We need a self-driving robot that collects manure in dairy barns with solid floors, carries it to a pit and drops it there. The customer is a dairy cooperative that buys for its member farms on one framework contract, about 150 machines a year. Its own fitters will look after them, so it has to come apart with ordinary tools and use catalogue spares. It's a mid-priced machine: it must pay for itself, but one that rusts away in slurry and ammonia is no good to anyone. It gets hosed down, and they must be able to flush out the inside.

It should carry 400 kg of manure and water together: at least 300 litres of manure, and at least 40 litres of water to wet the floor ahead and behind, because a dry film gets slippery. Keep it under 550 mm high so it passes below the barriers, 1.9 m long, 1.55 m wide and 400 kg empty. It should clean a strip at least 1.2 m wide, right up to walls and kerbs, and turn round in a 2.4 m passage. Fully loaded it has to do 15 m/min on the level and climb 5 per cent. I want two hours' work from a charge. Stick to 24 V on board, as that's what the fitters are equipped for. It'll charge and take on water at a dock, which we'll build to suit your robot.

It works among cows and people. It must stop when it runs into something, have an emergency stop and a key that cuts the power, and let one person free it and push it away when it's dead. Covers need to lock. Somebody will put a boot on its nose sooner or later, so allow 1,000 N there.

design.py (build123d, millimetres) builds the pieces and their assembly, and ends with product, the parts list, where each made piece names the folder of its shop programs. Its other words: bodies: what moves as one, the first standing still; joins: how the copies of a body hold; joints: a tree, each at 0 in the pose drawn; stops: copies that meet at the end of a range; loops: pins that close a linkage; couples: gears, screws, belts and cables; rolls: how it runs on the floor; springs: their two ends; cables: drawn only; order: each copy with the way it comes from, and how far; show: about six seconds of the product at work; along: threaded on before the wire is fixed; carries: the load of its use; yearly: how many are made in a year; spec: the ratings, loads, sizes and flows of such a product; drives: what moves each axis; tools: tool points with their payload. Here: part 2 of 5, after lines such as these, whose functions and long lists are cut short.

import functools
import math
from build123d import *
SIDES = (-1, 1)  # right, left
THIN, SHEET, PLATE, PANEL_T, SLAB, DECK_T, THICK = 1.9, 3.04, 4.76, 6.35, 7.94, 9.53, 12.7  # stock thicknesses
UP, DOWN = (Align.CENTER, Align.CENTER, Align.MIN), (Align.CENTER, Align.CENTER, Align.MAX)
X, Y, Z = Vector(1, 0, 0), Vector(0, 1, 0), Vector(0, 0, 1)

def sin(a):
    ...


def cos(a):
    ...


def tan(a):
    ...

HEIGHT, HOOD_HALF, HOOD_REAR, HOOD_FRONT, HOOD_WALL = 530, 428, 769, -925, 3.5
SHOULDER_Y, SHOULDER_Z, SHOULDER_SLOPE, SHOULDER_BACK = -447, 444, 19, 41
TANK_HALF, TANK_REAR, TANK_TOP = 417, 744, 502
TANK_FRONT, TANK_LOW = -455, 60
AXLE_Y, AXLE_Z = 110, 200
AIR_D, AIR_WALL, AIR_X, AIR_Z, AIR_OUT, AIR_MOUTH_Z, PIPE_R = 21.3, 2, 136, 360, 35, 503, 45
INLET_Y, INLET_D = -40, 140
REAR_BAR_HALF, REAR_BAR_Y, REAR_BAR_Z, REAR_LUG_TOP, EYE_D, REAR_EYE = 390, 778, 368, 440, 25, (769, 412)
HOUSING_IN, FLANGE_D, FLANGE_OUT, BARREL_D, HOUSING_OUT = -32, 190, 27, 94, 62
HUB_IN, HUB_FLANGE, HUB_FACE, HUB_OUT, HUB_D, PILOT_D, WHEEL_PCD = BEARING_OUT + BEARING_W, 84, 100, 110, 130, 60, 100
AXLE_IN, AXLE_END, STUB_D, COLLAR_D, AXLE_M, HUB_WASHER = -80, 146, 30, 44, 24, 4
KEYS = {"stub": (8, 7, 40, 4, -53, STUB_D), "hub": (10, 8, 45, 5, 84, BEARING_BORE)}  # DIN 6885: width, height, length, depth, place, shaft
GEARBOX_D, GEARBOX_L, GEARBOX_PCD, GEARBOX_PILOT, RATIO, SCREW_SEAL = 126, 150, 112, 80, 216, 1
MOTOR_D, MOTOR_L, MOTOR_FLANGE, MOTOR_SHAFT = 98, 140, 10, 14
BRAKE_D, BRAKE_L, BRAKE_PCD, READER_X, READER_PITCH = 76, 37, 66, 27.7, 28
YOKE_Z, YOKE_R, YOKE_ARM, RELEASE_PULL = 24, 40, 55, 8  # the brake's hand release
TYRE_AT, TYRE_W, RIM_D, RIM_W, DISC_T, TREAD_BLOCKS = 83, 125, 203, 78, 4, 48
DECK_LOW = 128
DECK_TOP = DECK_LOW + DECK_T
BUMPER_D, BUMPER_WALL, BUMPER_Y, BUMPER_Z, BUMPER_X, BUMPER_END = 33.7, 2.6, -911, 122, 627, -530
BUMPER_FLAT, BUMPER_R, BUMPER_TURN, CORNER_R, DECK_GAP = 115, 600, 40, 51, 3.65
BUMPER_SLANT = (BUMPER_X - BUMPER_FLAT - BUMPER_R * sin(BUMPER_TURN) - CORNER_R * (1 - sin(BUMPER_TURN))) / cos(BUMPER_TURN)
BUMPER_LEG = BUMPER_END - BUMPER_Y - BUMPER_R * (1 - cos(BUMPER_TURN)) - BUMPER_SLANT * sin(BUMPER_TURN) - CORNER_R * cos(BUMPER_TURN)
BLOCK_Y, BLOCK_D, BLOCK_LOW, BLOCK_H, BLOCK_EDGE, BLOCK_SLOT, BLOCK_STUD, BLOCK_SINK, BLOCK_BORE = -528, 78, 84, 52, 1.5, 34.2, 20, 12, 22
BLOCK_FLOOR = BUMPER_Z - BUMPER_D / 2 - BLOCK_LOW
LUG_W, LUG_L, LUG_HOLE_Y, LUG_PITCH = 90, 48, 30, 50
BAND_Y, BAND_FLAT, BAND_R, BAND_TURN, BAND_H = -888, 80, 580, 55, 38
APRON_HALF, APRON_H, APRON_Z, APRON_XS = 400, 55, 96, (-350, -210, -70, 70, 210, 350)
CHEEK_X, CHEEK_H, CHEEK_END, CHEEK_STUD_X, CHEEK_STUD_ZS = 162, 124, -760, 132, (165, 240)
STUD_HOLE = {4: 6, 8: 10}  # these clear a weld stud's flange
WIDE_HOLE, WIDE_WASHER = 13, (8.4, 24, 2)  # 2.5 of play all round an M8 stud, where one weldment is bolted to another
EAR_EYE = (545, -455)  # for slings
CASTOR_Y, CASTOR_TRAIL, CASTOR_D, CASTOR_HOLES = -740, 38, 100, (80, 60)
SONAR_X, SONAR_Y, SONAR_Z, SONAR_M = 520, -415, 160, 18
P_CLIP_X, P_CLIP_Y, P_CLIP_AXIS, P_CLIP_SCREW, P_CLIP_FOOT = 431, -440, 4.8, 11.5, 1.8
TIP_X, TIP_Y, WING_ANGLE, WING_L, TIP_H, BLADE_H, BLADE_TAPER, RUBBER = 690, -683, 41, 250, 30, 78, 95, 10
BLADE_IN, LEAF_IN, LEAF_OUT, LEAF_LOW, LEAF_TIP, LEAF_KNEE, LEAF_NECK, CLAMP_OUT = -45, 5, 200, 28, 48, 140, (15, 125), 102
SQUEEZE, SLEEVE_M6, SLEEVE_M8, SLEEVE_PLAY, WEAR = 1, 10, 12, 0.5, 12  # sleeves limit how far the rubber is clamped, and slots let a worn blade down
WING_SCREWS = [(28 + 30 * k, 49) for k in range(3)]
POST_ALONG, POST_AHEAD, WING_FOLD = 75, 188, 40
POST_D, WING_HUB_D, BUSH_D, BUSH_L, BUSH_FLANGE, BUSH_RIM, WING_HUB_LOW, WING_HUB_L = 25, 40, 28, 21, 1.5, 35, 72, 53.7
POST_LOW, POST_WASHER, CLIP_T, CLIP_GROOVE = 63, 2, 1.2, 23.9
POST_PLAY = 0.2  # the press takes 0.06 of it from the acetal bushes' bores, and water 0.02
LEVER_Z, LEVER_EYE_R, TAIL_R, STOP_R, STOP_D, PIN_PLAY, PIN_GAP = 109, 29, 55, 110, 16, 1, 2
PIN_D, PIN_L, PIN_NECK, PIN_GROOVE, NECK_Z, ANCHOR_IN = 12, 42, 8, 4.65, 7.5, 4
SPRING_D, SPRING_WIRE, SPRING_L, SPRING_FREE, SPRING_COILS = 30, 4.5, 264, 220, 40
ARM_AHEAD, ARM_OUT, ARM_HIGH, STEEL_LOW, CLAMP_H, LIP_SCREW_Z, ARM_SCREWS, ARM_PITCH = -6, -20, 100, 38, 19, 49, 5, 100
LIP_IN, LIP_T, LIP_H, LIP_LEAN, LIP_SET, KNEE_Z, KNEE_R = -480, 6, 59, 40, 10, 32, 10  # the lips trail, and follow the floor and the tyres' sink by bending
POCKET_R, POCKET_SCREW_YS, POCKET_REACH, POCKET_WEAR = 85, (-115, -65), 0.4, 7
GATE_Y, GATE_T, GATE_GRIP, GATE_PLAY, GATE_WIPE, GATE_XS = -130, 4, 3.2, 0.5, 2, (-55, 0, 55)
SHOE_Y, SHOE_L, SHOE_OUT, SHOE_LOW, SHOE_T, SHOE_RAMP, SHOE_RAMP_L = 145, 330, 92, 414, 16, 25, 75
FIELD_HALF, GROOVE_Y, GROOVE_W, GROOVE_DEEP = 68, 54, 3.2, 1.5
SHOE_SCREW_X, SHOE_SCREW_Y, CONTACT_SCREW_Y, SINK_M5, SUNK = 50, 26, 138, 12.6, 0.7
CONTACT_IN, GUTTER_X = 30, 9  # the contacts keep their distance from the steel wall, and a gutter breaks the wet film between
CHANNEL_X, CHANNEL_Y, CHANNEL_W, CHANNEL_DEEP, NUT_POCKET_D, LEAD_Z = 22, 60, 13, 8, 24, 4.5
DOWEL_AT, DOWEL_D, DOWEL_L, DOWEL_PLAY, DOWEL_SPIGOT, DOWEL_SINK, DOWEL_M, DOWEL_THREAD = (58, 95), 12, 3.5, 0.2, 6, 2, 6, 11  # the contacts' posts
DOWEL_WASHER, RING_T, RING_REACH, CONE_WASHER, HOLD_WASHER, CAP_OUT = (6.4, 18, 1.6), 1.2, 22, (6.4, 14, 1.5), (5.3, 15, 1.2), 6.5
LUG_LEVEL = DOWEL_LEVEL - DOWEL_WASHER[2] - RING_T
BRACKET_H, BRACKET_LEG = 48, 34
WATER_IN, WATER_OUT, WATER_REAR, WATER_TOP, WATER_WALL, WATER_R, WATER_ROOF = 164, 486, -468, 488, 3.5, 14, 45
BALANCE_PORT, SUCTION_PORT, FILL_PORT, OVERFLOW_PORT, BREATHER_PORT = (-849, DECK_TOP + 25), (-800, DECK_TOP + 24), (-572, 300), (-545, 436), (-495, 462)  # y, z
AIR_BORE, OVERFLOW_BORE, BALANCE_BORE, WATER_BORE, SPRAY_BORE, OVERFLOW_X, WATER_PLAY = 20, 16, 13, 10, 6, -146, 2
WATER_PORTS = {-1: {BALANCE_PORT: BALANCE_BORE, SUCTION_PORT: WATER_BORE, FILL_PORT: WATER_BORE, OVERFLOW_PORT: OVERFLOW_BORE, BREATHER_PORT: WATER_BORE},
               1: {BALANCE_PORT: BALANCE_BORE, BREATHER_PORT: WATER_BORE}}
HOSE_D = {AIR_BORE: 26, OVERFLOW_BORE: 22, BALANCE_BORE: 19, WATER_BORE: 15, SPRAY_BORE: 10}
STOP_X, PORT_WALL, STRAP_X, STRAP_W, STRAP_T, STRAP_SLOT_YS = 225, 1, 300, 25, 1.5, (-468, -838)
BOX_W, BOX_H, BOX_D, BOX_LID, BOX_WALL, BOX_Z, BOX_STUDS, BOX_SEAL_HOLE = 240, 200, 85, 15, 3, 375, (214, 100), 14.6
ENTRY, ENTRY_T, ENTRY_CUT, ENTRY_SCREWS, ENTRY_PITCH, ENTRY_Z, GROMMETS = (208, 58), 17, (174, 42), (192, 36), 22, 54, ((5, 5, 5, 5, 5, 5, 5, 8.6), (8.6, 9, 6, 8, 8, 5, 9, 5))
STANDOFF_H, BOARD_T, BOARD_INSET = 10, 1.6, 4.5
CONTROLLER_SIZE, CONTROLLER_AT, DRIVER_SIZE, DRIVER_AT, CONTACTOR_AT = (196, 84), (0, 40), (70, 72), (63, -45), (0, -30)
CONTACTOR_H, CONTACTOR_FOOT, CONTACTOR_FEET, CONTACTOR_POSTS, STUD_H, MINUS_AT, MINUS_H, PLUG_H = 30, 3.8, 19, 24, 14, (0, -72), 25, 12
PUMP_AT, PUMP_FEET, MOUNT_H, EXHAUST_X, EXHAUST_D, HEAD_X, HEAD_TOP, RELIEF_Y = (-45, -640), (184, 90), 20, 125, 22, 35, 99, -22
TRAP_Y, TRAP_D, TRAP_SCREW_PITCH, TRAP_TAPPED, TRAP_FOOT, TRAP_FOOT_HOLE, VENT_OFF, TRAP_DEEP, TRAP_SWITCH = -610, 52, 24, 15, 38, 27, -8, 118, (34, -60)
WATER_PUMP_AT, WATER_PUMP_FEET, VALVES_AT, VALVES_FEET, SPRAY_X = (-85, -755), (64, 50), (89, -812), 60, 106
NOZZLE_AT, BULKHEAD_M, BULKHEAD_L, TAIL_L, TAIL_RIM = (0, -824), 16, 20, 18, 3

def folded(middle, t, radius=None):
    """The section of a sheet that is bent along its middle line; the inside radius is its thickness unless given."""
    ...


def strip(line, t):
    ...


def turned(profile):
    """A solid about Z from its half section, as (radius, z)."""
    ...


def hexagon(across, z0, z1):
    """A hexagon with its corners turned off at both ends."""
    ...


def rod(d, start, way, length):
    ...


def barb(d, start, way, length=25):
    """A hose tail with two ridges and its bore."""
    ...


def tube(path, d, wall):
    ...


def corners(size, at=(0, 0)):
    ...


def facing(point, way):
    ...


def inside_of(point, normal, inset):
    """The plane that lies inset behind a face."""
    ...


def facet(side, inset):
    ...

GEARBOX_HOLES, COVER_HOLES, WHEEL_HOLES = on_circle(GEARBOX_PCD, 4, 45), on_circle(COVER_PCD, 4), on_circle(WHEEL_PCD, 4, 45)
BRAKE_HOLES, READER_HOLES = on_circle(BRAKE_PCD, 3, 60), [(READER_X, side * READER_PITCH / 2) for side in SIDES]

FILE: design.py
def make_gearbox_case():
    """Its output face is z = 0; three stages lie behind it."""
    r, waist, end = GEARBOX_D / 2, 47, -GEARBOX_L
    with BuildPart() as case:
        add(turned([(26, 3), (GEARBOX_PILOT / 2 - 0.55, 3), (GEARBOX_PILOT / 2 - 0.05, 2.5), (GEARBOX_PILOT / 2 - 0.05, 0), (r - 1, 0), (r, -1), (r, -22), (r - 3, -25), (r - 3, -62), (r - 4, -63), (r - 3, -64), (r - 3, -96), (r - 4, -97),
                    (r - 3, -98), (r - 3, -118), (waist, -124), (waist, end + 16), (r, end + 14), (r, end + 1), (r - 1, end), (15.1, end), (15.1, -100), (42, -100), (42, -60), (25.05, -60), (25.05, 2)]))
        add([rod(8, (x, y, 0), -Z, 16) for x, y in GEARBOX_HOLES] + [rod(6, (x, y, end), Z, 12) for x, y in GEARBOX_HOLES], mode=Mode.SUBTRACT)
    return case.part


def make_gearbox_output():
    width, deep = KEYS["stub"][0], AXLE_IN - HOUSING_IN - 2
    with BuildPart() as carrier:
        add(turned([(STUB_D / 2 + 0.5, 2), (25, 2), (25, -60.1), (41.5, -60.1), (41.5, -99), (0, -99), (0, deep), (STUB_D / 2, deep), (STUB_D / 2, 1.5)]))
        with Locations((0, 0, deep)):
            Box(STUB_D / 2 + 3.3, width, 60, align=(Align.MIN, Align.CENTER, Align.MIN), mode=Mode.SUBTRACT)
    return carrier.part


def make_gearbox_input():
    end = 2 - GEARBOX_L
    with BuildPart() as sun:
        add(turned([(0, -99.5), (15, -99.5), (15, end), (MOTOR_SHAFT / 2, end), (MOTOR_SHAFT / 2, end + 28), (0, end + 28)]))
        with Locations((0, 0, end)):
            Box(MOTOR_SHAFT / 2 + 2.3, 5, 28, align=(Align.MIN, Align.CENTER, Align.MIN), mode=Mode.SUBTRACT)
    return sun.part


def make_motor_stator():
    """Its flange face is z = 0; the can, the brush holders and the terminal box lie behind it."""
    r, end = MOTOR_D / 2, -MOTOR_L
    with BuildPart() as motor:
        add(turned([(8.55, 0), (GEARBOX_D / 2, 0), (GEARBOX_D / 2, -MOTOR_FLANGE), (r - 1, -MOTOR_FLANGE), (r - 1, -16), (r, -16), (r, end + 30), (r - 1, end + 30), (r - 1, end + 2), (r - 3, end),
                    (8.55, end), (8.55, end + 14), (31, end + 14), (31, -14), (8.55, -14)]))
        add([rod(20, (0, side * (r - 4), end + 18), Y * side, 8) for side in SIDES])
        with Locations((r + 4, 0, end + 20)):
            Box(18, 30, 40)
        add([rod(6.6, (x, y, 0), -Z, MOTOR_FLANGE) for x, y in GEARBOX_HOLES] + [rod(4, (x, y, end), Z, 12) for x, y in BRAKE_HOLES], mode=Mode.SUBTRACT)
    return motor.part


def make_motor_rotor():
    end = -MOTOR_L
    with BuildPart() as rotor:
        add(turned([(0, 30), (MOTOR_SHAFT / 2 - 0.5, 30), (MOTOR_SHAFT / 2, 29.5), (MOTOR_SHAFT / 2, 0), (8.5, 0), (8.5, -14.1), (24, -14.1), (30, -24), (30, -94), (24, -102), (16, -102), (16, end + 14.1), (8.5, end + 14.1),
                    (8.5, end), (5, end), (5, end - BRAKE_L - SHEET), (4, end - BRAKE_L - SHEET), (4, end - 60), (0, end - 60)]))
        for x, width, z0, z1 in ((MOTOR_SHAFT / 2 + 2, 5, 5, 27), (6.2, 3, end - 19, end - 5)):  # keys for sun gear and brake hub
            with Locations((0, 0, z0)):
                Box(x, width, z1 - z0, align=(Align.MIN, Align.CENTER, Align.MIN))
    return rotor.part


def make_brake_body():
    with BuildPart() as brake:
        add(turned([(9.5, 0), (BRAKE_D / 2, 0), (BRAKE_D / 2, 5), (9.5, 5)]))
        add(turned([(9.5, 10.5), (BRAKE_D / 2 - 0.5, 10.5), (BRAKE_D / 2 - 0.5, 14.5), (BRAKE_D / 2, 14.5), (BRAKE_D / 2, BRAKE_L - 0.8), (BRAKE_D / 2 - 0.8, BRAKE_L), (9.5, BRAKE_L)]))
        add([rod(7, (x, y, 0), Z, 15) for x, y in BRAKE_HOLES])
        for side in SIDES:
            add([rod(8, (0, side * (BRAKE_D / 2 - 1), YOKE_Z), Y * side, YOKE_R - BRAKE_D / 2 + 0.9), rod(5, (0, side * (BRAKE_D / 2 - 1), YOKE_Z), Y * side, 7)])
        add([rod(4.3, (x, y, 0), Z, BRAKE_L) for x, y in BRAKE_HOLES], mode=Mode.SUBTRACT)
    return brake.part


def make_brake_lever():
    """The yoke of the hand release: pulled away from the motor, it draws the armature off the disc. The brake's own springs take it back."""
    with BuildPart() as lever:
        with BuildSketch(Plane.XY.offset(YOKE_Z)):
            Circle(YOKE_R + 3)
            Circle(YOKE_R, mode=Mode.SUBTRACT)
        extrude(amount=4.5, both=True)
        split(bisect_by=Plane.YZ.offset(5), keep=Keep.BOTTOM)
        with BuildSketch(Plane.XY.offset(YOKE_Z)):
            SlotCenterPoint((-YOKE_ARM / 2, 0), (-YOKE_ARM, 0), 12)
            Circle(YOKE_R + 1, mode=Mode.SUBTRACT)
            with Locations((-YOKE_ARM, 0)):
                Circle(1.25, mode=Mode.SUBTRACT)
        extrude(amount=1.5, both=True)
        add(rod(5.1, (0, -2 * YOKE_R, YOKE_Z), Y, 4 * YOKE_R), mode=Mode.SUBTRACT)
    return lever.part


def make_brake_disc():
    with BuildPart() as disc:
        add(turned([(5, 5.15), (28.5, 5.15), (28.5, 10.35), (9, 10.35), (9, 19), (5, 19)]))  # released
        Box(6.4, 3, 20, align=(Align.MIN, Align.CENTER, Align.MIN), mode=Mode.SUBTRACT)
    return disc.part


def make_encoder_reader():
    with BuildPart() as reader:
        with Locations((23.2, 0, 0)):
            Box(25, 35, 10, align=UP)
        fillet(reader.edges().filter_by(Axis.Z), 1.5)
        with Locations(Plane.XY.offset(10)), Locations(*READER_HOLES):
            CounterBoreHole(1.7, 2.9, 3)
        add(rod(7, (35, 0, 5), X, 4))
    return reader.part


def make_encoder_ring():
    with BuildPart() as ring:
        add(turned([(4, 0), (10.2, 0), (10.2, 10), (7.5, 10), (7.5, 17.5), (7, 18), (4, 18)]))
        add(rod(3, (0, 0, 14), -X, 10), mode=Mode.SUBTRACT)
    return ring.part


def make_tyre():
    r, w, bead, seat = AXLE_Z, TYRE_W / 2, RIM_W / 2, RIM_D / 2
    with BuildPart() as tyre:
        with BuildSketch(Plane.XZ):
            with BuildLine():
                Polyline((seat + 14, bead), (seat, bead), (seat, -bead), (seat + 14, -bead))
                for side in SIDES:
                    ThreePointArc((seat + 14, side * bead), (r - 52, side * w), (r - 22, side * (w - 3)))
                    ThreePointArc((r - 22, side * (w - 3)), (r - 11, side * (w - 8)), (r - 5, side * (w - 18)))
                ThreePointArc((r - 5, 18 - w), (r, 0), (r - 5, w - 18))
            make_face()
            with Locations(*[(r + 2, z) for z in (-33, -11, 11, 33)]):
                Rectangle(20, 4, mode=Mode.SUBTRACT)
        revolve(axis=Axis.Z)
        grooves = []
        for z, wide, shift in ((-50, 32, 0), (-22, 21, 0.5), (0, 21, 0), (22, 21, 0.5), (50, 32, 0)):  # five staggered rows of blocks
            grooves += [Rot(0, 0, 360 * (k + shift + 0.25) / TREAD_BLOCKS) * Solid.make_box(14, 5, wide, Plane((r - 7 - 5 * (wide > 30), -2.5, z - wide / 2))) for k in range(TREAD_BLOCKS)]
        add(grooves, mode=Mode.SUBTRACT)
    return tyre.part


def make_rim():
    bead, seat, disc = RIM_W / 2, RIM_D / 2, HUB_FACE - TYRE_AT
    half = [(seat, bead), (seat + 12, bead), (seat + 12, bead + 3), (seat - 3, bead + 3)]
    with BuildPart() as rim:
        add(turned([*[(r, -z) for r, z in half[::-1]], *half, (seat - 3, disc + 12), (82, disc + 12), (72, disc + DISC_T), (PILOT_D / 2, disc + DISC_T), (PILOT_D / 2, disc), (73, disc), (83, disc + 8), (seat - 3, disc + 8)]))
        add([rod(13, (x, y, disc), Z, DISC_T) for x, y in WHEEL_HOLES], mode=Mode.SUBTRACT)
    return rim.part


# ---------------------------------------------------------------- scraper
def blade_way(side):
    return Vector(side * cos(WING_ANGLE), -sin(WING_ANGLE), 0)


def blade_front(side):
    return Vector(-side * sin(WING_ANGLE), -cos(WING_ANGLE), 0)


def scraper_point(side, along, ahead, z=0):
    return Vector(side * TIP_X, TIP_Y, z) + blade_way(side) * (along - WING_L) + blade_front(side) * ahead


def scraper_plane(side, ahead):
    """For a flat piece that stands along the scraper: x outward, y up."""
    return Plane(scraper_point(side, 0, ahead), x_dir=blade_way(side), z_dir=blade_front(side) * side).location


def post_at(side, z=0):
    return scraper_point(side, POST_ALONG, POST_AHEAD, z)


def on_lever(side, ahead, fold=0, z=0):
    """On the line through the post that is square to the blade."""
    return post_at(side, z) + blade_front(side).rotate(Axis.Z, side * fold) * ahead


def pin_feet(side):
    """The lower ends of the spring's two pins: on the lever's tail, and in the deck."""
    tail = on_lever(side, TAIL_R, 0, DECK_LOW - PIN_GAP - PIN_L)
    return tail, tail - X * side * (SPRING_L + PIN_D) + Z * (PIN_GAP + ANCHOR_IN)


def spring_ends(side):
    tail, anchor = pin_feet(side)
    return anchor + Z * NECK_Z + X * side * PIN_D / 2, tail + Z * NECK_Z - X * side * PIN_D / 2


ARM_IN = (POCKET_R + SLAB - scraper_point(1, 0, ARM_AHEAD).X) / cos(WING_ANGLE)
MOUTH_Y = scraper_point(1, ARM_IN, ARM_AHEAD).Y
LIP_L, STUB_HOLE = ARM_OUT - LIP_IN, (LIP_IN - 20, LIP_SCREW_Z)
LIP_HOLES = [((k - (ARM_SCREWS - 1) / 2) * ARM_PITCH, LIP_SCREW_Z) for k in range(ARM_SCREWS)]
ARM_HOLES = [(LIP_IN + LIP_L / 2 + x, z) for x, z in LIP_HOLES] + [STUB_HOLE]
LIP_AHEAD, LIP_GRIP = ARM_AHEAD - SLAB, LIP_T - SQUEEZE
LIP_BOLTS = [facing(scraper_point(side, x, LIP_AHEAD, z), -blade_front(side)) for side in SIDES for x, z in ARM_HOLES]
POCKET_BOLTS = [facing((side * (POCKET_R + SLAB), y, LIP_SCREW_Z), X * side) for side in SIDES for y in POCKET_SCREW_YS]
STUB_BOLTS = LIP_BOLTS[ARM_SCREWS::len(ARM_HOLES)]


def flat_bar(x0, x1, y0, y1, t, holes, hole_d):
    return flat_piece([(x0, y0), (x1, y0), (x1, y1), (x0, y1)], t, holes, hole_d)


def flat_piece(outline, t, holes, hole_d):
    with BuildPart() as piece:
        with BuildSketch():
            with BuildLine():
                Polyline(*outline, close=True)
            make_face()
            with Locations(*holes):
                Circle(hole_d / 2, mode=Mode.SUBTRACT)
        extrude(amount=t / 2, both=True)
    return piece.part


def trailing_lip(length, t, top, holes, hole_d):
    """Hangs from its clamp and trails on the floor, as the floor bends it. Its front face is y = 0."""
    edge = t / 2 * sin(LIP_LEAN)
    with BuildPart() as lip:
        with BuildSketch(Plane.YZ):
            add(folded([(t / 2, top), (t / 2, KNEE_Z), (t / 2 + (KNEE_Z - edge) * tan(LIP_LEAN), edge)], t, KNEE_R))
        extrude(amount=length / 2, both=True)
        add([rod(hole_d, (x, 0, z), Y, t) for x, z in holes], mode=Mode.SUBTRACT)
    return lip.part


def make_funnel_arm():
    """Beyond the tank's floor it rises, and is welded up the side wall."""
    wall = (TANK_HALF - scraper_point(1, 0, ARM_AHEAD).X) / cos(WING_ANGLE)
    return flat_piece([(ARM_IN, STEEL_LOW), (ARM_OUT, STEEL_LOW), (ARM_OUT, TANK_LOW + 10), (wall, ARM_HIGH), (wall, TANK_LOW), (ARM_IN, TANK_LOW)], SLAB, ARM_HOLES, 8)


def make_funnel_lip():
    """Free, it leans by LIP_SET and reaches 7 below the floor: that presses it down, and is its allowance for hollows and wear."""
    return trailing_lip(LIP_L, LIP_T, LIP_H, LIP_HOLES, SLEEVE_M8 + SLEEVE_PLAY)


def make_lip_clamp():
    return flat_bar(ARM_IN + 24, ARM_OUT, LIP_SCREW_Z - CLAMP_H / 2, LIP_SCREW_Z + CLAMP_H / 2, SHEET, ARM_HOLES, 9)


def horseshoe(inner, t, front, low, high, hole_d):
    """A strip round the tank's inlet."""
    with BuildPart() as shoe:
        with BuildSketch(Plane.XY.offset(low)):
            with Locations((0, INLET_Y - 200)):
                SlotCenterToCenter(400, 2 * (inner + t), rotation=90)
                SlotCenterToCenter(400, 2 * inner, rotation=90, mode=Mode.SUBTRACT)
        extrude(amount=high - low)
        split(bisect_by=Plane.XZ.offset(-front), keep=Keep.BOTTOM)
        with BuildSketch(Plane.YZ):
            with Locations(*[(y, LIP_SCREW_Z) for y in POCKET_SCREW_YS]):
                Circle(hole_d / 2)
        extrude(amount=inner + t, both=True, mode=Mode.SUBTRACT)
    return shoe.part


def make_pocket_wall():
    return horseshoe(POCKET_R, SLAB, MOUTH_Y, STEEL_LOW, TANK_LOW, 8)


def pocket_room(behind):
    """The room ahead of a face that lies so far behind the steel of pocket and arms. Below the knee it flares: outward all round the pocket, and rearward along the arms."""
    r, drop, lean = POCKET_R + SLAB + behind, KNEE_Z + POCKET_REACH, Vector(0, tan(LIP_LEAN) / cos(WING_ANGLE), -1)
    with BuildSketch(Plane.XZ.offset(-INLET_Y)) as half:
        with BuildLine():
            Polyline((0, LIP_H), (r, LIP_H), (r, KNEE_Z), (r + drop * tan(LIP_LEAN), -POCKET_REACH), (0, -POCKET_REACH), close=True)
        make_face()
    with BuildSketch(Plane.XY.offset(KNEE_Z)) as funnel:
        with BuildLine():
            left, right = (scraper_point(side, LIP_IN + 200, LIP_AHEAD - behind) for side in SIDES)
            Polyline(left, right, (0, left.Y + abs(left.X) * tan(WING_ANGLE)), close=True)
        make_face()
    with BuildPart() as room:
        extrude(half.sketch, amount=200, dir=-Y)
        mirror(about=Plane.YZ)
        revolve(half.sketch, Axis((0, INLET_Y, 0), Z), 180)
        extrude(funnel.sketch, amount=LIP_H - KNEE_Z, dir=Z)
        extrude(funnel.sketch, amount=drop * lean.length, dir=lean)
    return room.part


def make_pocket_lip():
    """Seals the pocket on the floor like a suction cup: the flare bends, so it follows hollows, and the vacuum presses it down. It is drawn POCKET_REACH into the floor on round tyres;
    their sink bends it about 5 further under the empty robot. Its slots, which the sleeves plug, let it be set down by POCKET_WEAR, for more pressure or as it wears.
    Its ends turn out along the arms and butt on the funnel lips."""
    with BuildPart() as lip:
        add(pocket_room(LIP_T))
        add(pocket_room(0), mode=Mode.SUBTRACT)
        for side in SIDES:
            split(bisect_by=Plane(scraper_point(side, LIP_IN, 0), z_dir=blade_way(side)), keep=Keep.BOTTOM)
        with BuildSketch(*[Plane(bolt.position, x_dir=Z, z_dir=Plane(bolt).z_dir) for bolt in POCKET_BOLTS + STUB_BOLTS]):
            with Locations((POCKET_WEAR, 0)):
                SlotCenterToCenter(2 * POCKET_WEAR, SLEEVE_M8)
        extrude(amount=LIP_T + 0.5, both=True, mode=Mode.SUBTRACT)
    return lip.part


def make_pocket_clamp():
    """Reaches low enough to cover the slots of a lip that is set right down."""
    return horseshoe(POCKET_R + SLAB + LIP_GRIP, SHEET, MOUTH_Y + 22, LIP_SCREW_Z - SLEEVE_M8 / 2 - POCKET_WEAR - 3, LIP_SCREW_Z + CLAMP_H / 2, 9)


GATE_HOLES = [(x, LIP_SCREW_Z) for x in GATE_XS]


def make_gate_bar():
    return flat_bar(-POCKET_R, POCKET_R, STEEL_LOW, TANK_LOW, SLAB, GATE_HOLES, 6)


def make_sealing_plate():
    """A non-return flap across the pocket's mouth. Suction lifts it and lets manure in; without suction it lies on the floor, so no air gets into the pocket,
    and the load stays in the shut tank until the vent valve opens over the pit. Its ears follow the flare of the side lips and press on them; they fold back as it lifts."""
    half, leg = POCKET_R + SLAB + GATE_WIPE, Plane((0, GATE_T / 2, KNEE_Z), x_dir=X, z_dir=(0, cos(LIP_LEAN), sin(LIP_LEAN)))
    root, tip = (KNEE_R + GATE_T / 2) * tan(LIP_LEAN / 2), (KNEE_Z - GATE_T / 2 * sin(LIP_LEAN)) / cos(LIP_LEAN)
    with BuildPart() as flap:
        add(trailing_lip(2 * half, GATE_T, TANK_LOW, GATE_HOLES, SLEEVE_M6 + SLEEVE_PLAY))
        split(bisect_by=Plane(leg.origin + leg.y_dir * root, z_dir=leg.y_dir), keep=Keep.BOTTOM)
        with BuildSketch(leg):
            with BuildLine():
                Polyline(*[(side * (half + down * sin(LIP_LEAN)), down) for side in SIDES for down in (root, tip)[::side]], close=True)
            make_face()
        extrude(amount=GATE_T / 2, both=True)
        with Locations(*[(side * (POCKET_R - GATE_PLAY + 2 * SLAB), 0, STEEL_LOW - GATE_PLAY) for side in SIDES]):
            Box(4 * SLAB, 4 * GATE_T, TANK_LOW, align=UP, mode=Mode.SUBTRACT)
    return flap.part


def make_gate_clamp():
    return flat_bar(4 - POCKET_R, POCKET_R - 4, LIP_SCREW_Z - CLAMP_H / 2, LIP_SCREW_Z + CLAMP_H / 2, SHEET, GATE_HOLES, 6.6)


def make_wing_blade():
    with BuildPart() as blade:
        with BuildSketch():
            with BuildLine():
                Polyline((BLADE_IN, 0), (WING_L, 0), (WING_L, TIP_H), (WING_L - BLADE_TAPER, BLADE_H), (BLADE_IN, BLADE_H), close=True)
            make_face()
            with Locations(*[(x, z + WEAR / 2) for x, z in WING_SCREWS]):
                SlotCenterToCenter(WEAR, SLEEVE_M8 + SLEEVE_PLAY, rotation=90, mode=Mode.SUBTRACT)
        extrude(amount=RUBBER / 2, both=True)
    return blade.part


def make_wing_leaf():
    """Backs the blade to near its tip, and hangs from the lever by its neck."""
    return flat_piece([(LEAF_IN, LEAF_LOW), (LEAF_OUT, LEAF_LOW), (LEAF_OUT, LEAF_TIP), (LEAF_KNEE, BLADE_H), *[(x, LEVER_Z) for x in LEAF_NECK[::-1]], (LEAF_IN, BLADE_H)], SLAB, WING_SCREWS, 8)


def make_wing_clamp():
    return flat_bar(14, CLAMP_OUT, LEAF_LOW + 4, BLADE_H - 2, SHEET, WING_SCREWS, 9)


WING_HUB_OUTSIDE = [(WING_HUB_D / 2 - 0.5, 0), (WING_HUB_D / 2, 0.5), (WING_HUB_D / 2, WING_HUB_L - 0.5), (WING_HUB_D / 2 - 0.5, WING_HUB_L)]
CLIP_Z = WING_HUB_LOW - BUSH_FLANGE - POST_WASHER - CLIP_T - POST_LOW
POST_L, POST_R = DECK_TOP - POST_LOW, (POST_D - POST_PLAY) / 2
POST_PROFILE = [(0, 0), (POST_R - 1, 0), (POST_R, 1), (POST_R, CLIP_Z), (CLIP_GROOVE / 2, CLIP_Z), (CLIP_GROOVE / 2, CLIP_Z + 1.3), (POST_R, CLIP_Z + 1.3), (POST_R, POST_L - 1), (POST_R - 1, POST_L), (0, POST_L)]
STOP_L = DECK_TOP - PIN_GAP - LEVER_Z
NECK_LOW, NECK_HIGH = NECK_Z - PIN_GROOVE / 2, NECK_Z + PIN_GROOVE / 2
PIN_PROFILE = [(0, 0), (PIN_D / 2 - 0.5, 0), (PIN_D / 2, 0.5), (PIN_D / 2, NECK_LOW), (PIN_NECK / 2, NECK_LOW), (PIN_NECK / 2, NECK_HIGH), (PIN_D / 2, NECK_HIGH), (PIN_D / 2, PIN_L - 0.5), (PIN_D / 2 - 0.5, PIN_L), (0, PIN_L)]


def make_wing_hub():
    return turned(WING_HUB_OUTSIDE + [(BUSH_D / 2, WING_HUB_L), (BUSH_D / 2, 0)])


def make_wing_post():
    return turned(POST_PROFILE)


def make_spring_pin():
    return turned(PIN_PROFILE)


def make_stop_pin():
    with BuildPart() as pin:
        Cylinder(STOP_D / 2, STOP_L, align=UP)
    return pin.part


def make_wing_lever():
    """Reaches back from the hub over the blade to the leaf, and has a tail for the spring; x runs outward along the blade, y ahead."""
    leaf = -POST_AHEAD - RUBBER / 2 - SLAB
    with BuildPart() as lever:
        with BuildSketch():
            with BuildLine():
                Polyline((-LEVER_EYE_R, 0), *[(x - POST_ALONG, leaf) for x in LEAF_NECK], (LEVER_EYE_R, 0))
                ThreePointArc((LEVER_EYE_R, 0), (0, LEVER_EYE_R), (-LEVER_EYE_R, 0))
            make_face()
            with Locations((0, TAIL_R / 2)):
                SlotCenterToCenter(TAIL_R, 30, rotation=90)
            for y, d in ((0, WING_HUB_D), (TAIL_R, PIN_D), (-STOP_R, STOP_D)):
                with Locations((0, y)):
                    Circle(d / 2 + 0.1, mode=Mode.SUBTRACT)
        extrude(amount=DECK_T / 2, both=True)
    return lever.part


def make_wing_spring():
    return turned([(SPRING_D / 2 - SPRING_WIRE, 0), (SPRING_D / 2, 0), (SPRING_D / 2, SPRING_L), (SPRING_D / 2 - SPRING_WIRE, SPRING_L)])


def make_bush():
    r, o, deep = POST_D / 2, BUSH_D / 2 + 0.03, BUSH_FLANGE - BUSH_L
    return turned([(r, BUSH_FLANGE), (BUSH_RIM / 2, BUSH_FLANGE), (BUSH_RIM / 2, 0), (o, 0), (o, deep + 0.8), (o - 0.4, deep), (r, deep)])


def make_circlip():
    """DIN 471, as it sits in its groove."""
    r = CLIP_GROOVE / 2
    with BuildPart() as clip:
        with BuildSketch():
            with Locations((0, 0.5)):
                Circle(r + 2.5)
            with Locations((0, -r - 3)):
                Rectangle(11.6, 14)
            Circle(r + 4.4, mode=Mode.INTERSECT)
            Circle(r, mode=Mode.SUBTRACT)
            with Locations((0, -r)):
                Rectangle(3.6, r, mode=Mode.SUBTRACT)
            with Locations((-3.8, -r - 1.7), (3.8, -r - 1.7)):
                Circle(1, mode=Mode.SUBTRACT)
        extrude(amount=CLIP_T)
    return clip.part


# ---------------------------------------------------------------- nose
CASTOR_BOLTS, PUMP_MOUNTS = corners(CASTOR_HOLES[::-1], (0, CASTOR_Y)), corners(PUMP_FEET, PUMP_AT)
WATER_PUMP_HOLES, VALVES_HOLES = corners(WATER_PUMP_FEET, WATER_PUMP_AT), [(VALVES_AT[0], VALVES_AT[1] + side * VALVES_FEET / 2) for side in SIDES]
P_CLIP_HOLES = [(side * (P_CLIP_X + P_CLIP_SCREW), P_CLIP_Y) for side in SIDES]
TRAP_HOLES = [(AIR_X + side * TRAP_SCREW_PITCH / 2, TRAP_Y - TRAP_D / 2 - TRAP_FOOT_HOLE) for side in SIDES]
DECK_TAPS = {8: CASTOR_BOLTS, 6: PUMP_MOUNTS + TRAP_HOLES, 5: WATER_PUMP_HOLES + VALVES_HOLES + P_CLIP_HOLES}

def bumper_line(inset, z=0):
    """The left half of the bumper's centre line, or a line that runs inset behind it."""
    with BuildLine() as line:
        flat = Line((0, BUMPER_Y + inset, z), (BUMPER_FLAT, BUMPER_Y + inset, z))
        bow = ThreePointArc(*[(BUMPER_FLAT + (BUMPER_R - inset) * sin(a), BUMPER_Y + BUMPER_R - (BUMPER_R - inset) * cos(a), z) for a in (0, BUMPER_TURN / 2, BUMPER_TURN)])
        slant = Line(bow @ 1, bow @ 1 + (bow % 1) * BUMPER_SLANT)
        corner = TangentArc(slant @ 1, (BUMPER_X - inset, BUMPER_END - BUMPER_LEG, z), tangent=slant % 1)
        Line(corner @ 1, corner @ 1 + Y * (BUMPER_LEG - 2.2 * inset))
    return line.wire()


def make_bumper_half():
    with BuildPart() as half:
        add(tube(bumper_line(0), BUMPER_D, BUMPER_WALL))
        chamfer([e for e in half.faces().filter_by(GeomType.PLANE).edges() if e.radius > BUMPER_D / 2 - 0.1], 1)
    return half.part


def lug_planes(side):
    """Under the deck, against the bumper's inner side; y points away from the tube."""
    along, bow = Vector(cos(BUMPER_TURN), sin(BUMPER_TURN), 0), Vector(BUMPER_FLAT + BUMPER_R * sin(BUMPER_TURN), BUMPER_Y + BUMPER_R * (1 - cos(BUMPER_TURN)), 0)
    spots = ((Vector(BUMPER_FLAT - LUG_W / 2 - 5, BUMPER_Y, 0), 0), (bow + along * BUMPER_SLANT / 2, BUMPER_TURN))
    return [Location((side * p.X, p.Y, DECK_LOW - SLAB), (0, 0, side * turn)) * Pos(0, BUMPER_D / 2, 0) for p, turn in spots]


def make_bumper_lug():
    with BuildPart() as lug:
        with BuildSketch():
            Rectangle(LUG_W, LUG_L, align=(Align.CENTER, Align.MIN))
            fillet(vertices().group_by(Axis.Y)[-1], 12)
            with Locations((0, LUG_HOLE_Y)), GridLocations(LUG_PITCH, 0, 2, 1):
                Circle(WIDE_HOLE / 2, mode=Mode.SUBTRACT)
        extrude(amount=SLAB)
    return lug.part


def make_corner_block():
    """Slides along walls and kerbs; the bumper's end lies in its slot."""
    with BuildPart() as block:
        Cylinder(BLOCK_D / 2, BLOCK_H, align=UP)
        chamfer(block.edges().group_by(Axis.Z)[-1], BLOCK_EDGE)
        with BuildSketch(Plane.XY.offset(BLOCK_FLOOR)):
            with Locations((0, -BLOCK_D / 2)):
                SlotCenterToCenter(BLOCK_D, BLOCK_SLOT, rotation=90)
        extrude(amount=BLOCK_H, mode=Mode.SUBTRACT)
        with Locations(Location((0, -BLOCK_STUD, 0), (180, 0, 0))):
            CounterBoreHole(STUD_HOLE[8] / 2, BLOCK_BORE / 2, BLOCK_SINK, BLOCK_FLOOR)
    return block.part


def make_tube_cap():
    with BuildPart() as cap:
        Cylinder(BUMPER_D / 2 - 0.5, 10, align=UP)
        fillet(cap.edges().group_by(Axis.Z)[-1], 9.5)
        bore = BUMPER_D / 2 - BUMPER_WALL
        ribs = [p for z in (-3, -8, -13) for p in ((bore - 1, z), (bore + 0.5, z), (bore + 0.5, z - 1), (bore - 1, z - 3))]
        add(turned([(0, 0), (bore - 1, 0), *ribs, (bore - 1, -18), (0, -18)]))
    return cap.part


def make_deck():
    edge = bumper_line(BUMPER_D / 2 + DECK_GAP)
    with BuildPart() as deck:
        with BuildSketch():
            with BuildLine():
                add(edge)
                Polyline(edge @ 1, (585, -555), (585, -480), (545, -385), (TANK_HALF + 8, -385), (TANK_HALF + 8, TANK_FRONT), (0, TANK_FRONT), edge @ 0)  # ears
            make_face()
            for (x, y, *_), d in ((post_at(1), 2 * POST_R + 0.2), (pin_feet(1)[1], PIN_D + 0.2), (EAR_EYE, EYE_D)):
                with Locations((x, y)):
                    Circle(d / 2, mode=Mode.SUBTRACT)
            over = math.degrees(PIN_PLAY / STOP_R)
            with BuildLine(mode=Mode.PRIVATE) as travel:
                ThreePointArc(*[on_lever(1, -STOP_R, fold) for fold in (over, WING_FOLD / 2, WING_FOLD - over)])
            SlotArc(travel.line.edge(), STOP_D + 2 * PIN_PLAY, mode=Mode.SUBTRACT)  # ends the wing's travel both ways
            for y, h in zip(STRAP_SLOT_YS, (10, 18)):
                with Locations((STRAP_X, y)):
                    RectangleRounded(STRAP_W + 6, h, 2, mode=Mode.SUBTRACT)
            mirror(about=Plane.YZ)
            for d, spots in {**DECK_TAPS, BULKHEAD_M + 0.5: [NOZZLE_AT], EXHAUST_D + 8: [(PUMP_AT[0] + EXHAUST_X, PUMP_AT[1])],
                             HOSE_D[OVERFLOW_BORE] + 1: [(OVERFLOW_X, OVERFLOW_PORT[0]), (AIR_X, TRAP_Y)]}.items():
                with Locations(*spots):
                    Circle(d / 2, mode=Mode.SUBTRACT)
        extrude(amount=DECK_T)
    return deck.part


def make_apron():
    return flat_bar(-APRON_HALF, APRON_HALF, DECK_LOW - APRON_H, DECK_LOW, SLAB, [(x, APRON_Z) for x in APRON_XS], WIDE_HOLE)


def make_band():
    """Stands on the deck inside the hood's skirt, and keeps splashes out."""
    r, y = BAND_R - SHEET / 2, BAND_Y + BAND_R
    with BuildLine() as middle:
        Line((-BAND_FLAT, y - r), (BAND_FLAT, y - r))
        for side in SIDES:
            ThreePointArc(*[(side * (BAND_FLAT + r * sin(a)), y - r * cos(a)) for a in (0, BAND_TURN / 2, BAND_TURN)])
    with BuildPart() as band:
        extrude(strip(middle.line, SHEET), amount=BAND_H)
    return band.part


def make_left_cheek():
    x, y = CHEEK_X - SHEET / 2, TANK_FRONT - SHEET / 2
    with BuildPart() as cheek:
        with BuildSketch():
            add(folded([(CHEEK_STUD_X - 16, y), (x, y), (x, CHEEK_END)], SHEET))
        extrude(amount=CHEEK_H)
        with BuildSketch(Plane.YZ.offset(x)):
            with BuildLine():
                Polyline((TANK_FRONT - 50, CHEEK_H), (CHEEK_END, 25), (CHEEK_END, CHEEK_H), close=True)
            make_face()
        extrude(amount=SHEET, both=True, mode=Mode.SUBTRACT)
        add([rod(WIDE_HOLE, (CHEEK_STUD_X, TANK_FRONT, z - DECK_TOP), -Y, SHEET) for z in CHEEK_STUD_ZS], mode=Mode.SUBTRACT)
    return cheek.part


def make_right_cheek():
    with BuildPart() as cheek:
        add(make_left_cheek())
        mirror(about=Plane.YZ, mode=Mode.REPLACE)
    return cheek.part


def make_tank_stop():
    with BuildPart() as stop:
        with BuildSketch(Plane.XZ):
            Rectangle(50, BAND_H, align=(Align.CENTER, Align.MIN))
            fillet(vertices().group_by(Axis.Y)[-1], 8)
        extrude(amount=-PLATE)
    return stop.part


def make_sonar_bracket():
    """An upright with a foot that points to -y; its face is y = 0."""
    with BuildPart() as bracket:
        with BuildSketch(Plane.YZ):
            add(folded([(-28, SHEET / 2), (-SHEET / 2, SHEET / 2), (-SHEET / 2, SONAR_Z - DECK_TOP + 20)], SHEET))
        extrude(amount=20, both=True)
        fillet(bracket.edges().filter_by(Axis.Y).group_by(Axis.Z)[-1], 6)
        add(rod(SONAR_M + 0.5, (0, 0, SONAR_Z - DECK_TOP), -Y, SHEET), mode=Mode.SUBTRACT)
    return bracket.part


def make_trap_bracket():
    """An upright with a foot that points to -y. The foot is screwed down once the trap is pushed into its hose."""
    with BuildPart() as bracket:
        with BuildSketch(Plane.YZ):
            add(folded([(-TRAP_FOOT, PLATE / 2), (-PLATE / 2, PLATE / 2), (-PLATE / 2, AIR_Z - DECK_TOP + 12)], PLATE))
        extrude(amount=21, both=True)
        fillet(bracket.edges().filter_by(Axis.Y).group_by(Axis.Z)[-1], 6)
        for x in (side * TRAP_SCREW_PITCH / 2 for side in SIDES):
            add([rod(5.5, (x, 0, AIR_Z - DECK_TOP), -Y, PLATE), rod(6.6, (x, -TRAP_FOOT_HOLE, 0), Z, PLATE)], mode=Mode.SUBTRACT)
    return bracket.part


def make_p_clip():
    """Band and rubber lining as one; the cable runs along y, and the screw stands at +x."""
    with BuildPart() as clip:
        with BuildSketch(Plane.XZ):
            with Locations((0, P_CLIP_AXIS)):
                Circle(P_CLIP_AXIS)
            Rectangle(P_CLIP_SCREW + 6, P_CLIP_FOOT, align=(Align.MIN, Align.MIN))
            with Locations((0, P_CLIP_AXIS)):
                Circle(2.5, mode=Mode.SUBTRACT)
        extrude(amount=6, both=True)
        with Locations((P_CLIP_SCREW, 0, 0)):
            Cylinder(2.65, 4 * P_CLIP_FOOT, mode=Mode.SUBTRACT)
    return clip.part


@functools.cache
def water_form(inset, floor=DECK_TOP):
    """The left water tank as a solid, inset from its outside. It fills the room between cheek, band and hood, but stops 36 below the outside of the hood's slope, which leaves room for arms to the shoulders."""
    with BuildPart() as tank:
        with Locations(Location((BAND_FLAT, BAND_Y + BAND_R, floor + WATER_R), (0, 0, 90))):
            Cylinder(BAND_R - SHEET - STRAP_T - WATER_PLAY - WATER_R, WATER_TOP - floor - 2 * WATER_R, align=UP)
        roof = inside_of((HOOD_HALF - 9, SHOULDER_Y, SHOULDER_Z - 40), (tan(WATER_ROOF), -tan(SHOULDER_SLOPE), 1), WATER_R)
        for plane in (inside_of((WATER_IN, 0, 0), -X, WATER_R), inside_of((WATER_OUT, 0, 0), X, WATER_R), inside_of((0, WATER_REAR, 0), Y, WATER_R), facet(1, WATER_R + 36), roof,
                      inside_of((HOOD_HALF, SHOULDER_Y, 0), (sin(SHOULDER_BACK), cos(SHOULDER_BACK), 0), WATER_R + 41)):
            split(bisect_by=plane, keep=Keep.BOTTOM)
        offset(amount=WATER_R - inset, kind=Kind.ARC)
    return tank.part


def water_tank(side):
    with BuildPart() as tank:
        add(water_form(0))
        add(water_form(WATER_WALL), mode=Mode.SUBTRACT)
        add([rod(bore + 2 * PORT_WALL, (WATER_IN, *port), X, WATER_WALL + 1) for port, bore in WATER_PORTS[side].items()], mode=Mode.SUBTRACT)
    return tank.part


def make_left_water_tank():
    return water_tank(1)


def mirrored(part):
    with BuildPart() as other:
        add(part)
        mirror(about=Plane.YZ, mode=Mode.REPLACE)
    return other.part


def make_right_water_tank():
    return mirrored(water_tank(-1))


def make_left_strap():
    with BuildPart() as room:
        add(water_form(0, DECK_TOP - 40))
        split(bisect_by=Plane.XY.offset(DECK_LOW))
    with BuildPart() as strap:
        add(water_form(-STRAP_T, DECK_TOP - 40))
        with Locations((STRAP_X, CASTOR_Y, DECK_LOW - STRAP_T)):
            Box(STRAP_W, 1000, HEIGHT, align=UP, mode=Mode.INTERSECT)
        add(room.part, mode=Mode.SUBTRACT)
        with Locations((STRAP_X, CASTOR_Y, DECK_LOW - STRAP_T)):
            Box(STRAP_W + 6, 42, 10, align=DOWN)  # cam buckle
    return strap.part


def make_right_strap():
    return mirrored(make_left_strap())


# ---------------------------------------------------------------- charging shoe; x points away from the tank's wall
SHOE_HOLES, CONTACT_HOLES = ([(SHOE_SCREW_X, side * y) for side in SIDES] for y in (SHOE_SCREW_Y, CONTACT_SCREW_Y))
SHOE_OUTLINE = [(0, -SHOE_L / 2), (SHOE_OUT - SHOE_RAMP, -SHOE_L / 2), (SHOE_OUT, SHOE_RAMP_L - SHOE_L / 2), (SHOE_OUT, SHOE_L / 2 - SHOE_RAMP_L), (SHOE_OUT - SHOE_RAMP, SHOE_L / 2), (0, SHOE_L / 2)]
CHANNELS = [[(-CHANNEL_W, 0), (CHANNEL_X, 0)], *[[(CHANNEL_X, 0), (CHANNEL_X, side * CHANNEL_Y)] for side in SIDES]]
DOWEL_HOLES = [(DOWEL_AT[0], side * DOWEL_AT[1]) for side in SIDES]
WIRE_WAYS = [[(CHANNEL_X, side * CHANNEL_Y), end] for side, end in zip(SIDES, DOWEL_HOLES)]
GUTTERS = [[(GUTTER_X, side * y) for y in (FIELD_HALF + 2 * GROOVE_W, SHOE_L / 2 + GROOVE_W)] for side in SIDES]


def shoe_outline():
    with BuildSketch() as outline:
        with BuildLine():
            Polyline(*SHOE_OUTLINE, close=True)
        make_face()
        fillet(outline.vertices().group_by(Axis.X)[1], 20)
        fillet(outline.vertices().group_by(Axis.X)[-1], 120)
    return outline.sketch


def make_charging_shoe():
    with BuildPart() as shoe:
        extrude(shoe_outline(), amount=SHOE_T)
        for side in SIDES:
            with Locations((SHOE_OUT / 2, side * (FIELD_HALF + SHOE_L / 4), SHOE_T)):
                Box(2 * SHOE_OUT, SHOE_L / 2, PLATE, align=DOWN, mode=Mode.SUBTRACT)  # rebate for a contact
            with Locations((SHOE_OUT / 2, side * GROOVE_Y, SHOE_T)):
                Box(2 * SHOE_OUT, GROOVE_W, GROOVE_DEEP, align=DOWN, mode=Mode.SUBTRACT)  # breaks the wet film between the poles
        for ways, width, z, deep in ((CHANNELS + WIRE_WAYS, CHANNEL_W, 0, CHANNEL_DEEP), (GUTTERS, GROOVE_W, SHOE_T - PLATE, -GROOVE_DEEP)):
            with BuildSketch(Plane.XY.offset(z)):
                for a, b in ways:
                    SlotCenterPoint((Vector(a) + Vector(b)) / 2, b, width)
            extrude(amount=deep, mode=Mode.SUBTRACT)
        for holes, d in ((CONTACT_HOLES, 5.5), (DOWEL_HOLES, DOWEL_D + DOWEL_PLAY)):
            with Locations(*holes):
                Cylinder(NUT_POCKET_D / 2, CHANNEL_DEEP, align=UP, mode=Mode.SUBTRACT)
                Hole(d / 2)
        with Locations(Plane.XY.offset(SHOE_T)), Locations(*SHOE_HOLES):
            CounterSinkHole(2.75, SINK_M5 / 2, counter_sink_angle=90)
    return shoe.part


def contact_plate(side):
    with BuildPart() as plate:
        extrude(shoe_outline(), amount=PLATE)
        with Locations((SHOE_OUT / 2 + CONTACT_IN, side * (FIELD_HALF + 0.3 + SHOE_L / 4), 0)):
            Box(SHOE_OUT, SHOE_L / 2, PLATE, align=UP, mode=Mode.INTERSECT)
        with Locations((SHOE_SCREW_X, side * CONTACT_SCREW_Y, PLATE)):
            CounterSinkHole(2.75, SINK_M5 / 2, counter_sink_angle=90)
        with Locations(DOWEL_HOLES[side > 0]):
            add(turned([(0, 0), (DOWEL_SPIGOT / 2, 0), (DOWEL_SPIGOT / 2, DOWEL_SINK), (0, DOWEL_SINK + 0.3 * DOWEL_SPIGOT)]), mode=Mode.SUBTRACT)  # ends in the drill's point
    return plate.part


def make_front_contact():
    return contact_plate(1)


def make_rear_contact():
    return contact_plate(-1)


DOWEL_END = -DOWEL_L - DOWEL_THREAD
DOWEL_HEAD = [(DOWEL_SPIGOT / 2 - 0.35, DOWEL_SINK - 0.3), (DOWEL_SPIGOT / 2 - 0.05, DOWEL_SINK - 0.6), (DOWEL_SPIGOT / 2 - 0.05, 0), (DOWEL_D / 2, 0)]
DOWEL_SHANK = [(DOWEL_D / 2, -DOWEL_L), (DOWEL_M / 2, -DOWEL_L), (DOWEL_M / 2, DOWEL_END + 0.7), (DOWEL_M / 2 - 0.7, DOWEL_END)]


def make_contact_post():
    """Silver-brazed under a contact. It stands in the shoe as a dowel against the dock's rubbing, and is a little longer than the acetal is thick, so its nut clamps only metal."""
    return turned([(0, DOWEL_HEAD[0][1]), *DOWEL_HEAD, *DOWEL_SHANK, (0, DOWEL_END)])


def make_contact_lug():
    """A crimped ring terminal with its shrink sleeve; the lead leaves along x."""
    barrel = DOWEL_WASHER[1] / 2 + 1
    with BuildPart() as lug:
        with BuildSketch():
            Circle(5.5)
            Rectangle(barrel + 1, 5, align=(Align.MIN, Align.CENTER))
            Circle(3.2, mode=Mode.SUBTRACT)
        extrude(amount=RING_T)
        add(rod(6, (barrel, 0, LEAD_Z - LUG_LEVEL), X, RING_REACH - barrel))
        add(rod(4.2, (barrel + 3, 0, LEAD_Z - LUG_LEVEL), X, RING_REACH), mode=Mode.SUBTRACT)
    return lug.part


def make_contact_cap():
    """Filled with grease and pushed into a pocket under the shoe, over the nut; the slot at +x passes the lug."""
    r, top = NUT_POCKET_D / 2, CHANNEL_DEEP - 0.5
    with BuildPart() as cap:
        add(turned([(0, -CAP_OUT), (r - 1, -CAP_OUT), (r + 0.2, 1 - CAP_OUT), (r + 0.2, top - 1), (r - 0.4, top), (r - 2, top), (r - 2, 2 - CAP_OUT), (0, 2 - CAP_OUT)]))
        with Locations((r, 0, LEAD_Z - 3)):
            Box(r, 6, CHANNEL_DEEP, align=UP, mode=Mode.SUBTRACT)
    return cap.part


def make_shoe_bracket():
    with BuildPart() as bracket:
        with BuildSketch(Plane.XZ):
            add(folded([(PLATE / 2, -BRACKET_H), (PLATE / 2, -PLATE / 2), (BRACKET_LEG, -PLATE / 2)], PLATE))
        extrude(amount=SHOE_L / 2, both=True)
        with BuildSketch():
            with Locations((SHOE_SCREW_X - 10, 0)):
                RectangleRounded(50, 2 * SHOE_SCREW_Y + 36, 8)
            with Locations(*SHOE_HOLES):
                Circle(2.5, mode=Mode.SUBTRACT)
        extrude(amount=-PLATE)
    return bracket.part


# ---------------------------------------------------------------- control box; z points out of the tank's front wall, y up
def board_holes(size, at=(0, 0)):
    holes = corners((size[0] - 2 * BOARD_INSET, size[1] - 2 * BOARD_INSET), at)
    return holes + [(at[0], y) for _, y in holes[:2]] * (size[0] > 150)


DRIVER_SPOTS = [(side * DRIVER_AT[0], DRIVER_AT[1]) for side in SIDES]
STANDOFF_SPOTS = board_holes(CONTROLLER_SIZE, CONTROLLER_AT) + [p for at in DRIVER_SPOTS for p in board_holes(DRIVER_SIZE, at)]
CONTACTOR_HOLES = [(CONTACTOR_AT[0] + side * CONTACTOR_FEET, CONTACTOR_AT[1] + side * CONTACTOR_FEET) for side in SIDES]
BOX_LID_HOLES = corners((BOX_W - 16, BOX_H - 16))
ENTRY_PLANE = Plane((0, -BOX_H / 2, ENTRY_Z), x_dir=X, z_dir=-Y)
GROMMET_SPOTS = [[((k - 3.5) * ENTRY_PITCH, row * ENTRY_PITCH / 2) for k in range(8)] for row in SIDES]
BOARD_Z, PLATE_TOP = BOX_WALL + STANDOFF_H, BOX_WALL + PLATE


def bare_board(size):
    with BuildPart() as board:
        with BuildSketch():
            Rectangle(*size)
            with Locations(*board_holes(size)):
                Circle(1.6, mode=Mode.SUBTRACT)
        extrude(amount=BOARD_T)
    return board.part


def make_controller_board():
    return bare_board(CONTROLLER_SIZE)


def make_driver_board():
    return bare_board(DRIVER_SIZE)


def make_mounting_plate():
    with BuildPart() as plate:
        with BuildSketch():
            Rectangle(BOX_W - 10, BOX_H - 20)
            chamfer(vertices(), 14)
            for d, spots in ((6.6, corners(BOX_STUDS)), (4.2, STANDOFF_SPOTS), (4, CONTACTOR_HOLES), (6, [MINUS_AT])):
                with Locations(*spots):
                    Circle(d / 2, mode=Mode.SUBTRACT)
        extrude(amount=PLATE)
    return plate.part


def box_shell(depth, wall_at):
    with BuildPart() as shell:
        with BuildSketch():
            RectangleRounded(BOX_W, BOX_H, 8)
        extrude(amount=depth)
        with BuildSketch(Plane.XY.offset(wall_at)):
            Rectangle(BOX_W - 2 * BOX_WALL, BOX_H - 2 * BOX_WALL)
            with Locations(*BOX_LID_HOLES):
                Circle(7.5, mode=Mode.SUBTRACT)
        extrude(amount=depth - BOX_WALL, mode=Mode.SUBTRACT)
    return shell.part


def make_control_box():
    with BuildPart() as box:
        add(box_shell(BOX_D, BOX_WALL))
        add([rod(4, (x, y, BOX_D), -Z, 14) for x, y in BOX_LID_HOLES], mode=Mode.SUBTRACT)
        add([rod(BOX_SEAL_HOLE, (x, y, 0), Z, BOX_WALL) for x, y in corners(BOX_STUDS)], mode=Mode.SUBTRACT)
        with BuildSketch(ENTRY_PLANE):
            RectangleRounded(*ENTRY_CUT, 3)
            with Locations(*corners(ENTRY_SCREWS)):
                Circle(2.25)
        extrude(amount=-BOX_WALL, mode=Mode.SUBTRACT)
    return box.part


def make_box_lid():
    with BuildPart() as lid:
        add(box_shell(BOX_LID, 0))
        fillet(lid.edges().group_by(Axis.Z)[-1], 2)
        add([rod(4.5, (x, y, 0), Z, BOX_LID) for x, y in BOX_LID_HOLES], mode=Mode.SUBTRACT)
    return lid.part


def make_cable_entry():
    """A split frame that closes round slit grommets, so the leads go in with their plugs on. Frame, grommets and gasket are drawn as one"""
    with BuildPart() as entry:
        with BuildSketch():
            RectangleRounded(*ENTRY, 6)
            with Locations(*corners(ENTRY_SCREWS)):
                Circle(2.25, mode=Mode.SUBTRACT)
            for row, sizes in zip(GROMMET_SPOTS, GROMMETS):
                for spot, d in zip(row, sizes):
                    with Locations(spot):
                        Circle(d / 2 + 0.1, mode=Mode.SUBTRACT)
        extrude(amount=ENTRY_T)
        with Locations(Plane.XY.offset(ENTRY_T)), Locations(*GROMMET_SPOTS[0], *GROMMET_SPOTS[1]):
            Box(ENTRY_PITCH - 3, ENTRY_PITCH - 3, 1, align=DOWN, mode=Mode.SUBTRACT)
    return entry.part


def make_contactor():
    """One pole, with a barrier between its two M6 studs."""
    with BuildPart() as contactor:
        with BuildSketch():
            SlotCenterPoint((0, 0), (CONTACTOR_FEET, CONTACTOR_FEET), 13)
            with Locations(*[(side * CONTACTOR_FEET, side * CONTACTOR_FEET) for side in SIDES]):
                Circle(2.25, mode=Mode.SUBTRACT)
        extrude(amount=CONTACTOR_FOOT)
        Cylinder(21, CONTACTOR_H, align=UP)
        fillet(contactor.edges().group_by(Axis.Z)[-1], 3)
        with Locations((0, 0, CONTACTOR_H)):
            Box(16, 2.5, STUD_H + 2, align=UP)
        add([rod(6, (0, side * CONTACTOR_POSTS / 2, CONTACTOR_H), Z, STUD_H) for side in SIDES])
    return contactor.part


def make_minus_post():
    with BuildPart() as post:
        add([hexagon(19, 0, MINUS_H), rod(6, (0, 0, 0), -Z, 4.5), rod(6, (0, 0, MINUS_H), Z, STUD_H)])
    return post.part


# ---------------------------------------------------------------- bought units
def make_vacuum_pump():
    """Motor, crankcase and diaphragm head on a foot plate; the exhaust pipe points down through the deck."""
    with BuildPart() as pump:
        with BuildSketch():
            RectangleRounded(PUMP_FEET[0] + 26, PUMP_FEET[1] + 24, 10)
            with Locations(*corners(PUMP_FEET)):
                Circle(3.3, mode=Mode.SUBTRACT)
        extrude(amount=4)
        with BuildSketch(Plane.XY.offset(4)):
            with Locations((HEAD_X, 0)):
                RectangleRounded(84, 84, 14)
        extrude(amount=72)
        add([rod(70, (HEAD_X, 0, 42), -X, 132), rod(40, (HEAD_X, 0, 42), -X, 138)])
        add(Pos(HEAD_X, 0, 76) * turned([(0, 0), (52, 0), (52, 8), (51, 8.5), (52, 9), (52, 17), (44, 23), (0, 23)]))
        with Locations((HEAD_X, 0, 93)), PolarLocations(46, 8):
            Cylinder(3.5, 7, align=UP)
        add(barb(AIR_BORE, (HEAD_X, TRAP_Y - PUMP_AT[1], HEAD_TOP), Z))
        add(rod(BULKHEAD_M, (HEAD_X, RELIEF_Y, HEAD_TOP), -Z, 14), mode=Mode.SUBTRACT)
        add(rod(EXHAUST_D, (HEAD_X, 0, 86), X, EXHAUST_X - HEAD_X))
        add(Pos(EXHAUST_X, 0, 0) * turned([(0, 100), (15, 100), (17, 98), (17, 20), (EXHAUST_D / 2, 14), (EXHAUST_D / 2, -45), (9, -45), (9, 60), (0, 60)]))
    return pump.part


def make_relief_valve():
    """Lets air into the pump's intake at 0.08 bar below the barn's, should the tank's inlet be blocked."""
    with BuildPart() as valve:
        add([hexagon(22, 0, 10), turned([(0, -12), (BULKHEAD_M / 2, -12), (BULKHEAD_M / 2, 10), (10, 10), (10, 36), (8, 38), (0, 38)])])
        add([rod(11, (0, 0, -12), Z, 20), rod(6, (-10, 0, 28), X, 20), rod(6, (0, -10, 28), Y, 20)], mode=Mode.SUBTRACT)
    return valve.part


def make_rubber_mount():
    return turned([(0, -10), (3, -10), (3, 0), (12.5, 0), (12.5, 2), (11.5, 5), (11.5, 15), (12.5, 18), (12.5, MOUNT_H), (3, MOUNT_H), (3, MOUNT_H - 8), (0, MOUNT_H - 8)])


def make_liquid_trap():
    """Its ports lie at z = 0, and its back is at -y. The switch in its bowl reports a full tank, as the level probe does; the duckbill in its outlet empties it whenever the vacuum is let off."""
    r = TRAP_D / 2
    with BuildPart() as trap:
        with BuildSketch(Plane.XY.offset(-20)):
            RectangleRounded(TRAP_D, TRAP_D, 8)
        extrude(amount=40)
        add(turned([(0, -20), (r - 1, -20), (r - 1, -32), (r - 3, -32), (r - 4, 13 - TRAP_DEEP), (12, -TRAP_DEEP), (0, -TRAP_DEEP)]))
        add([barb(AIR_BORE, (0, r, 0), Y), barb(AIR_BORE, (-r, 0, 0), -X), barb(OVERFLOW_BORE, (0, 0, -TRAP_DEEP), -Z, TAIL_L), rod(12, (0, *TRAP_SWITCH), -Y, r)])
        add([rod(20, (VENT_OFF, 0, 20), -Z, 13)] + [rod(5, (side * TRAP_SCREW_PITCH / 2, -r, 0), Y, TRAP_TAPPED) for side in SIDES], mode=Mode.SUBTRACT)
    return trap.part
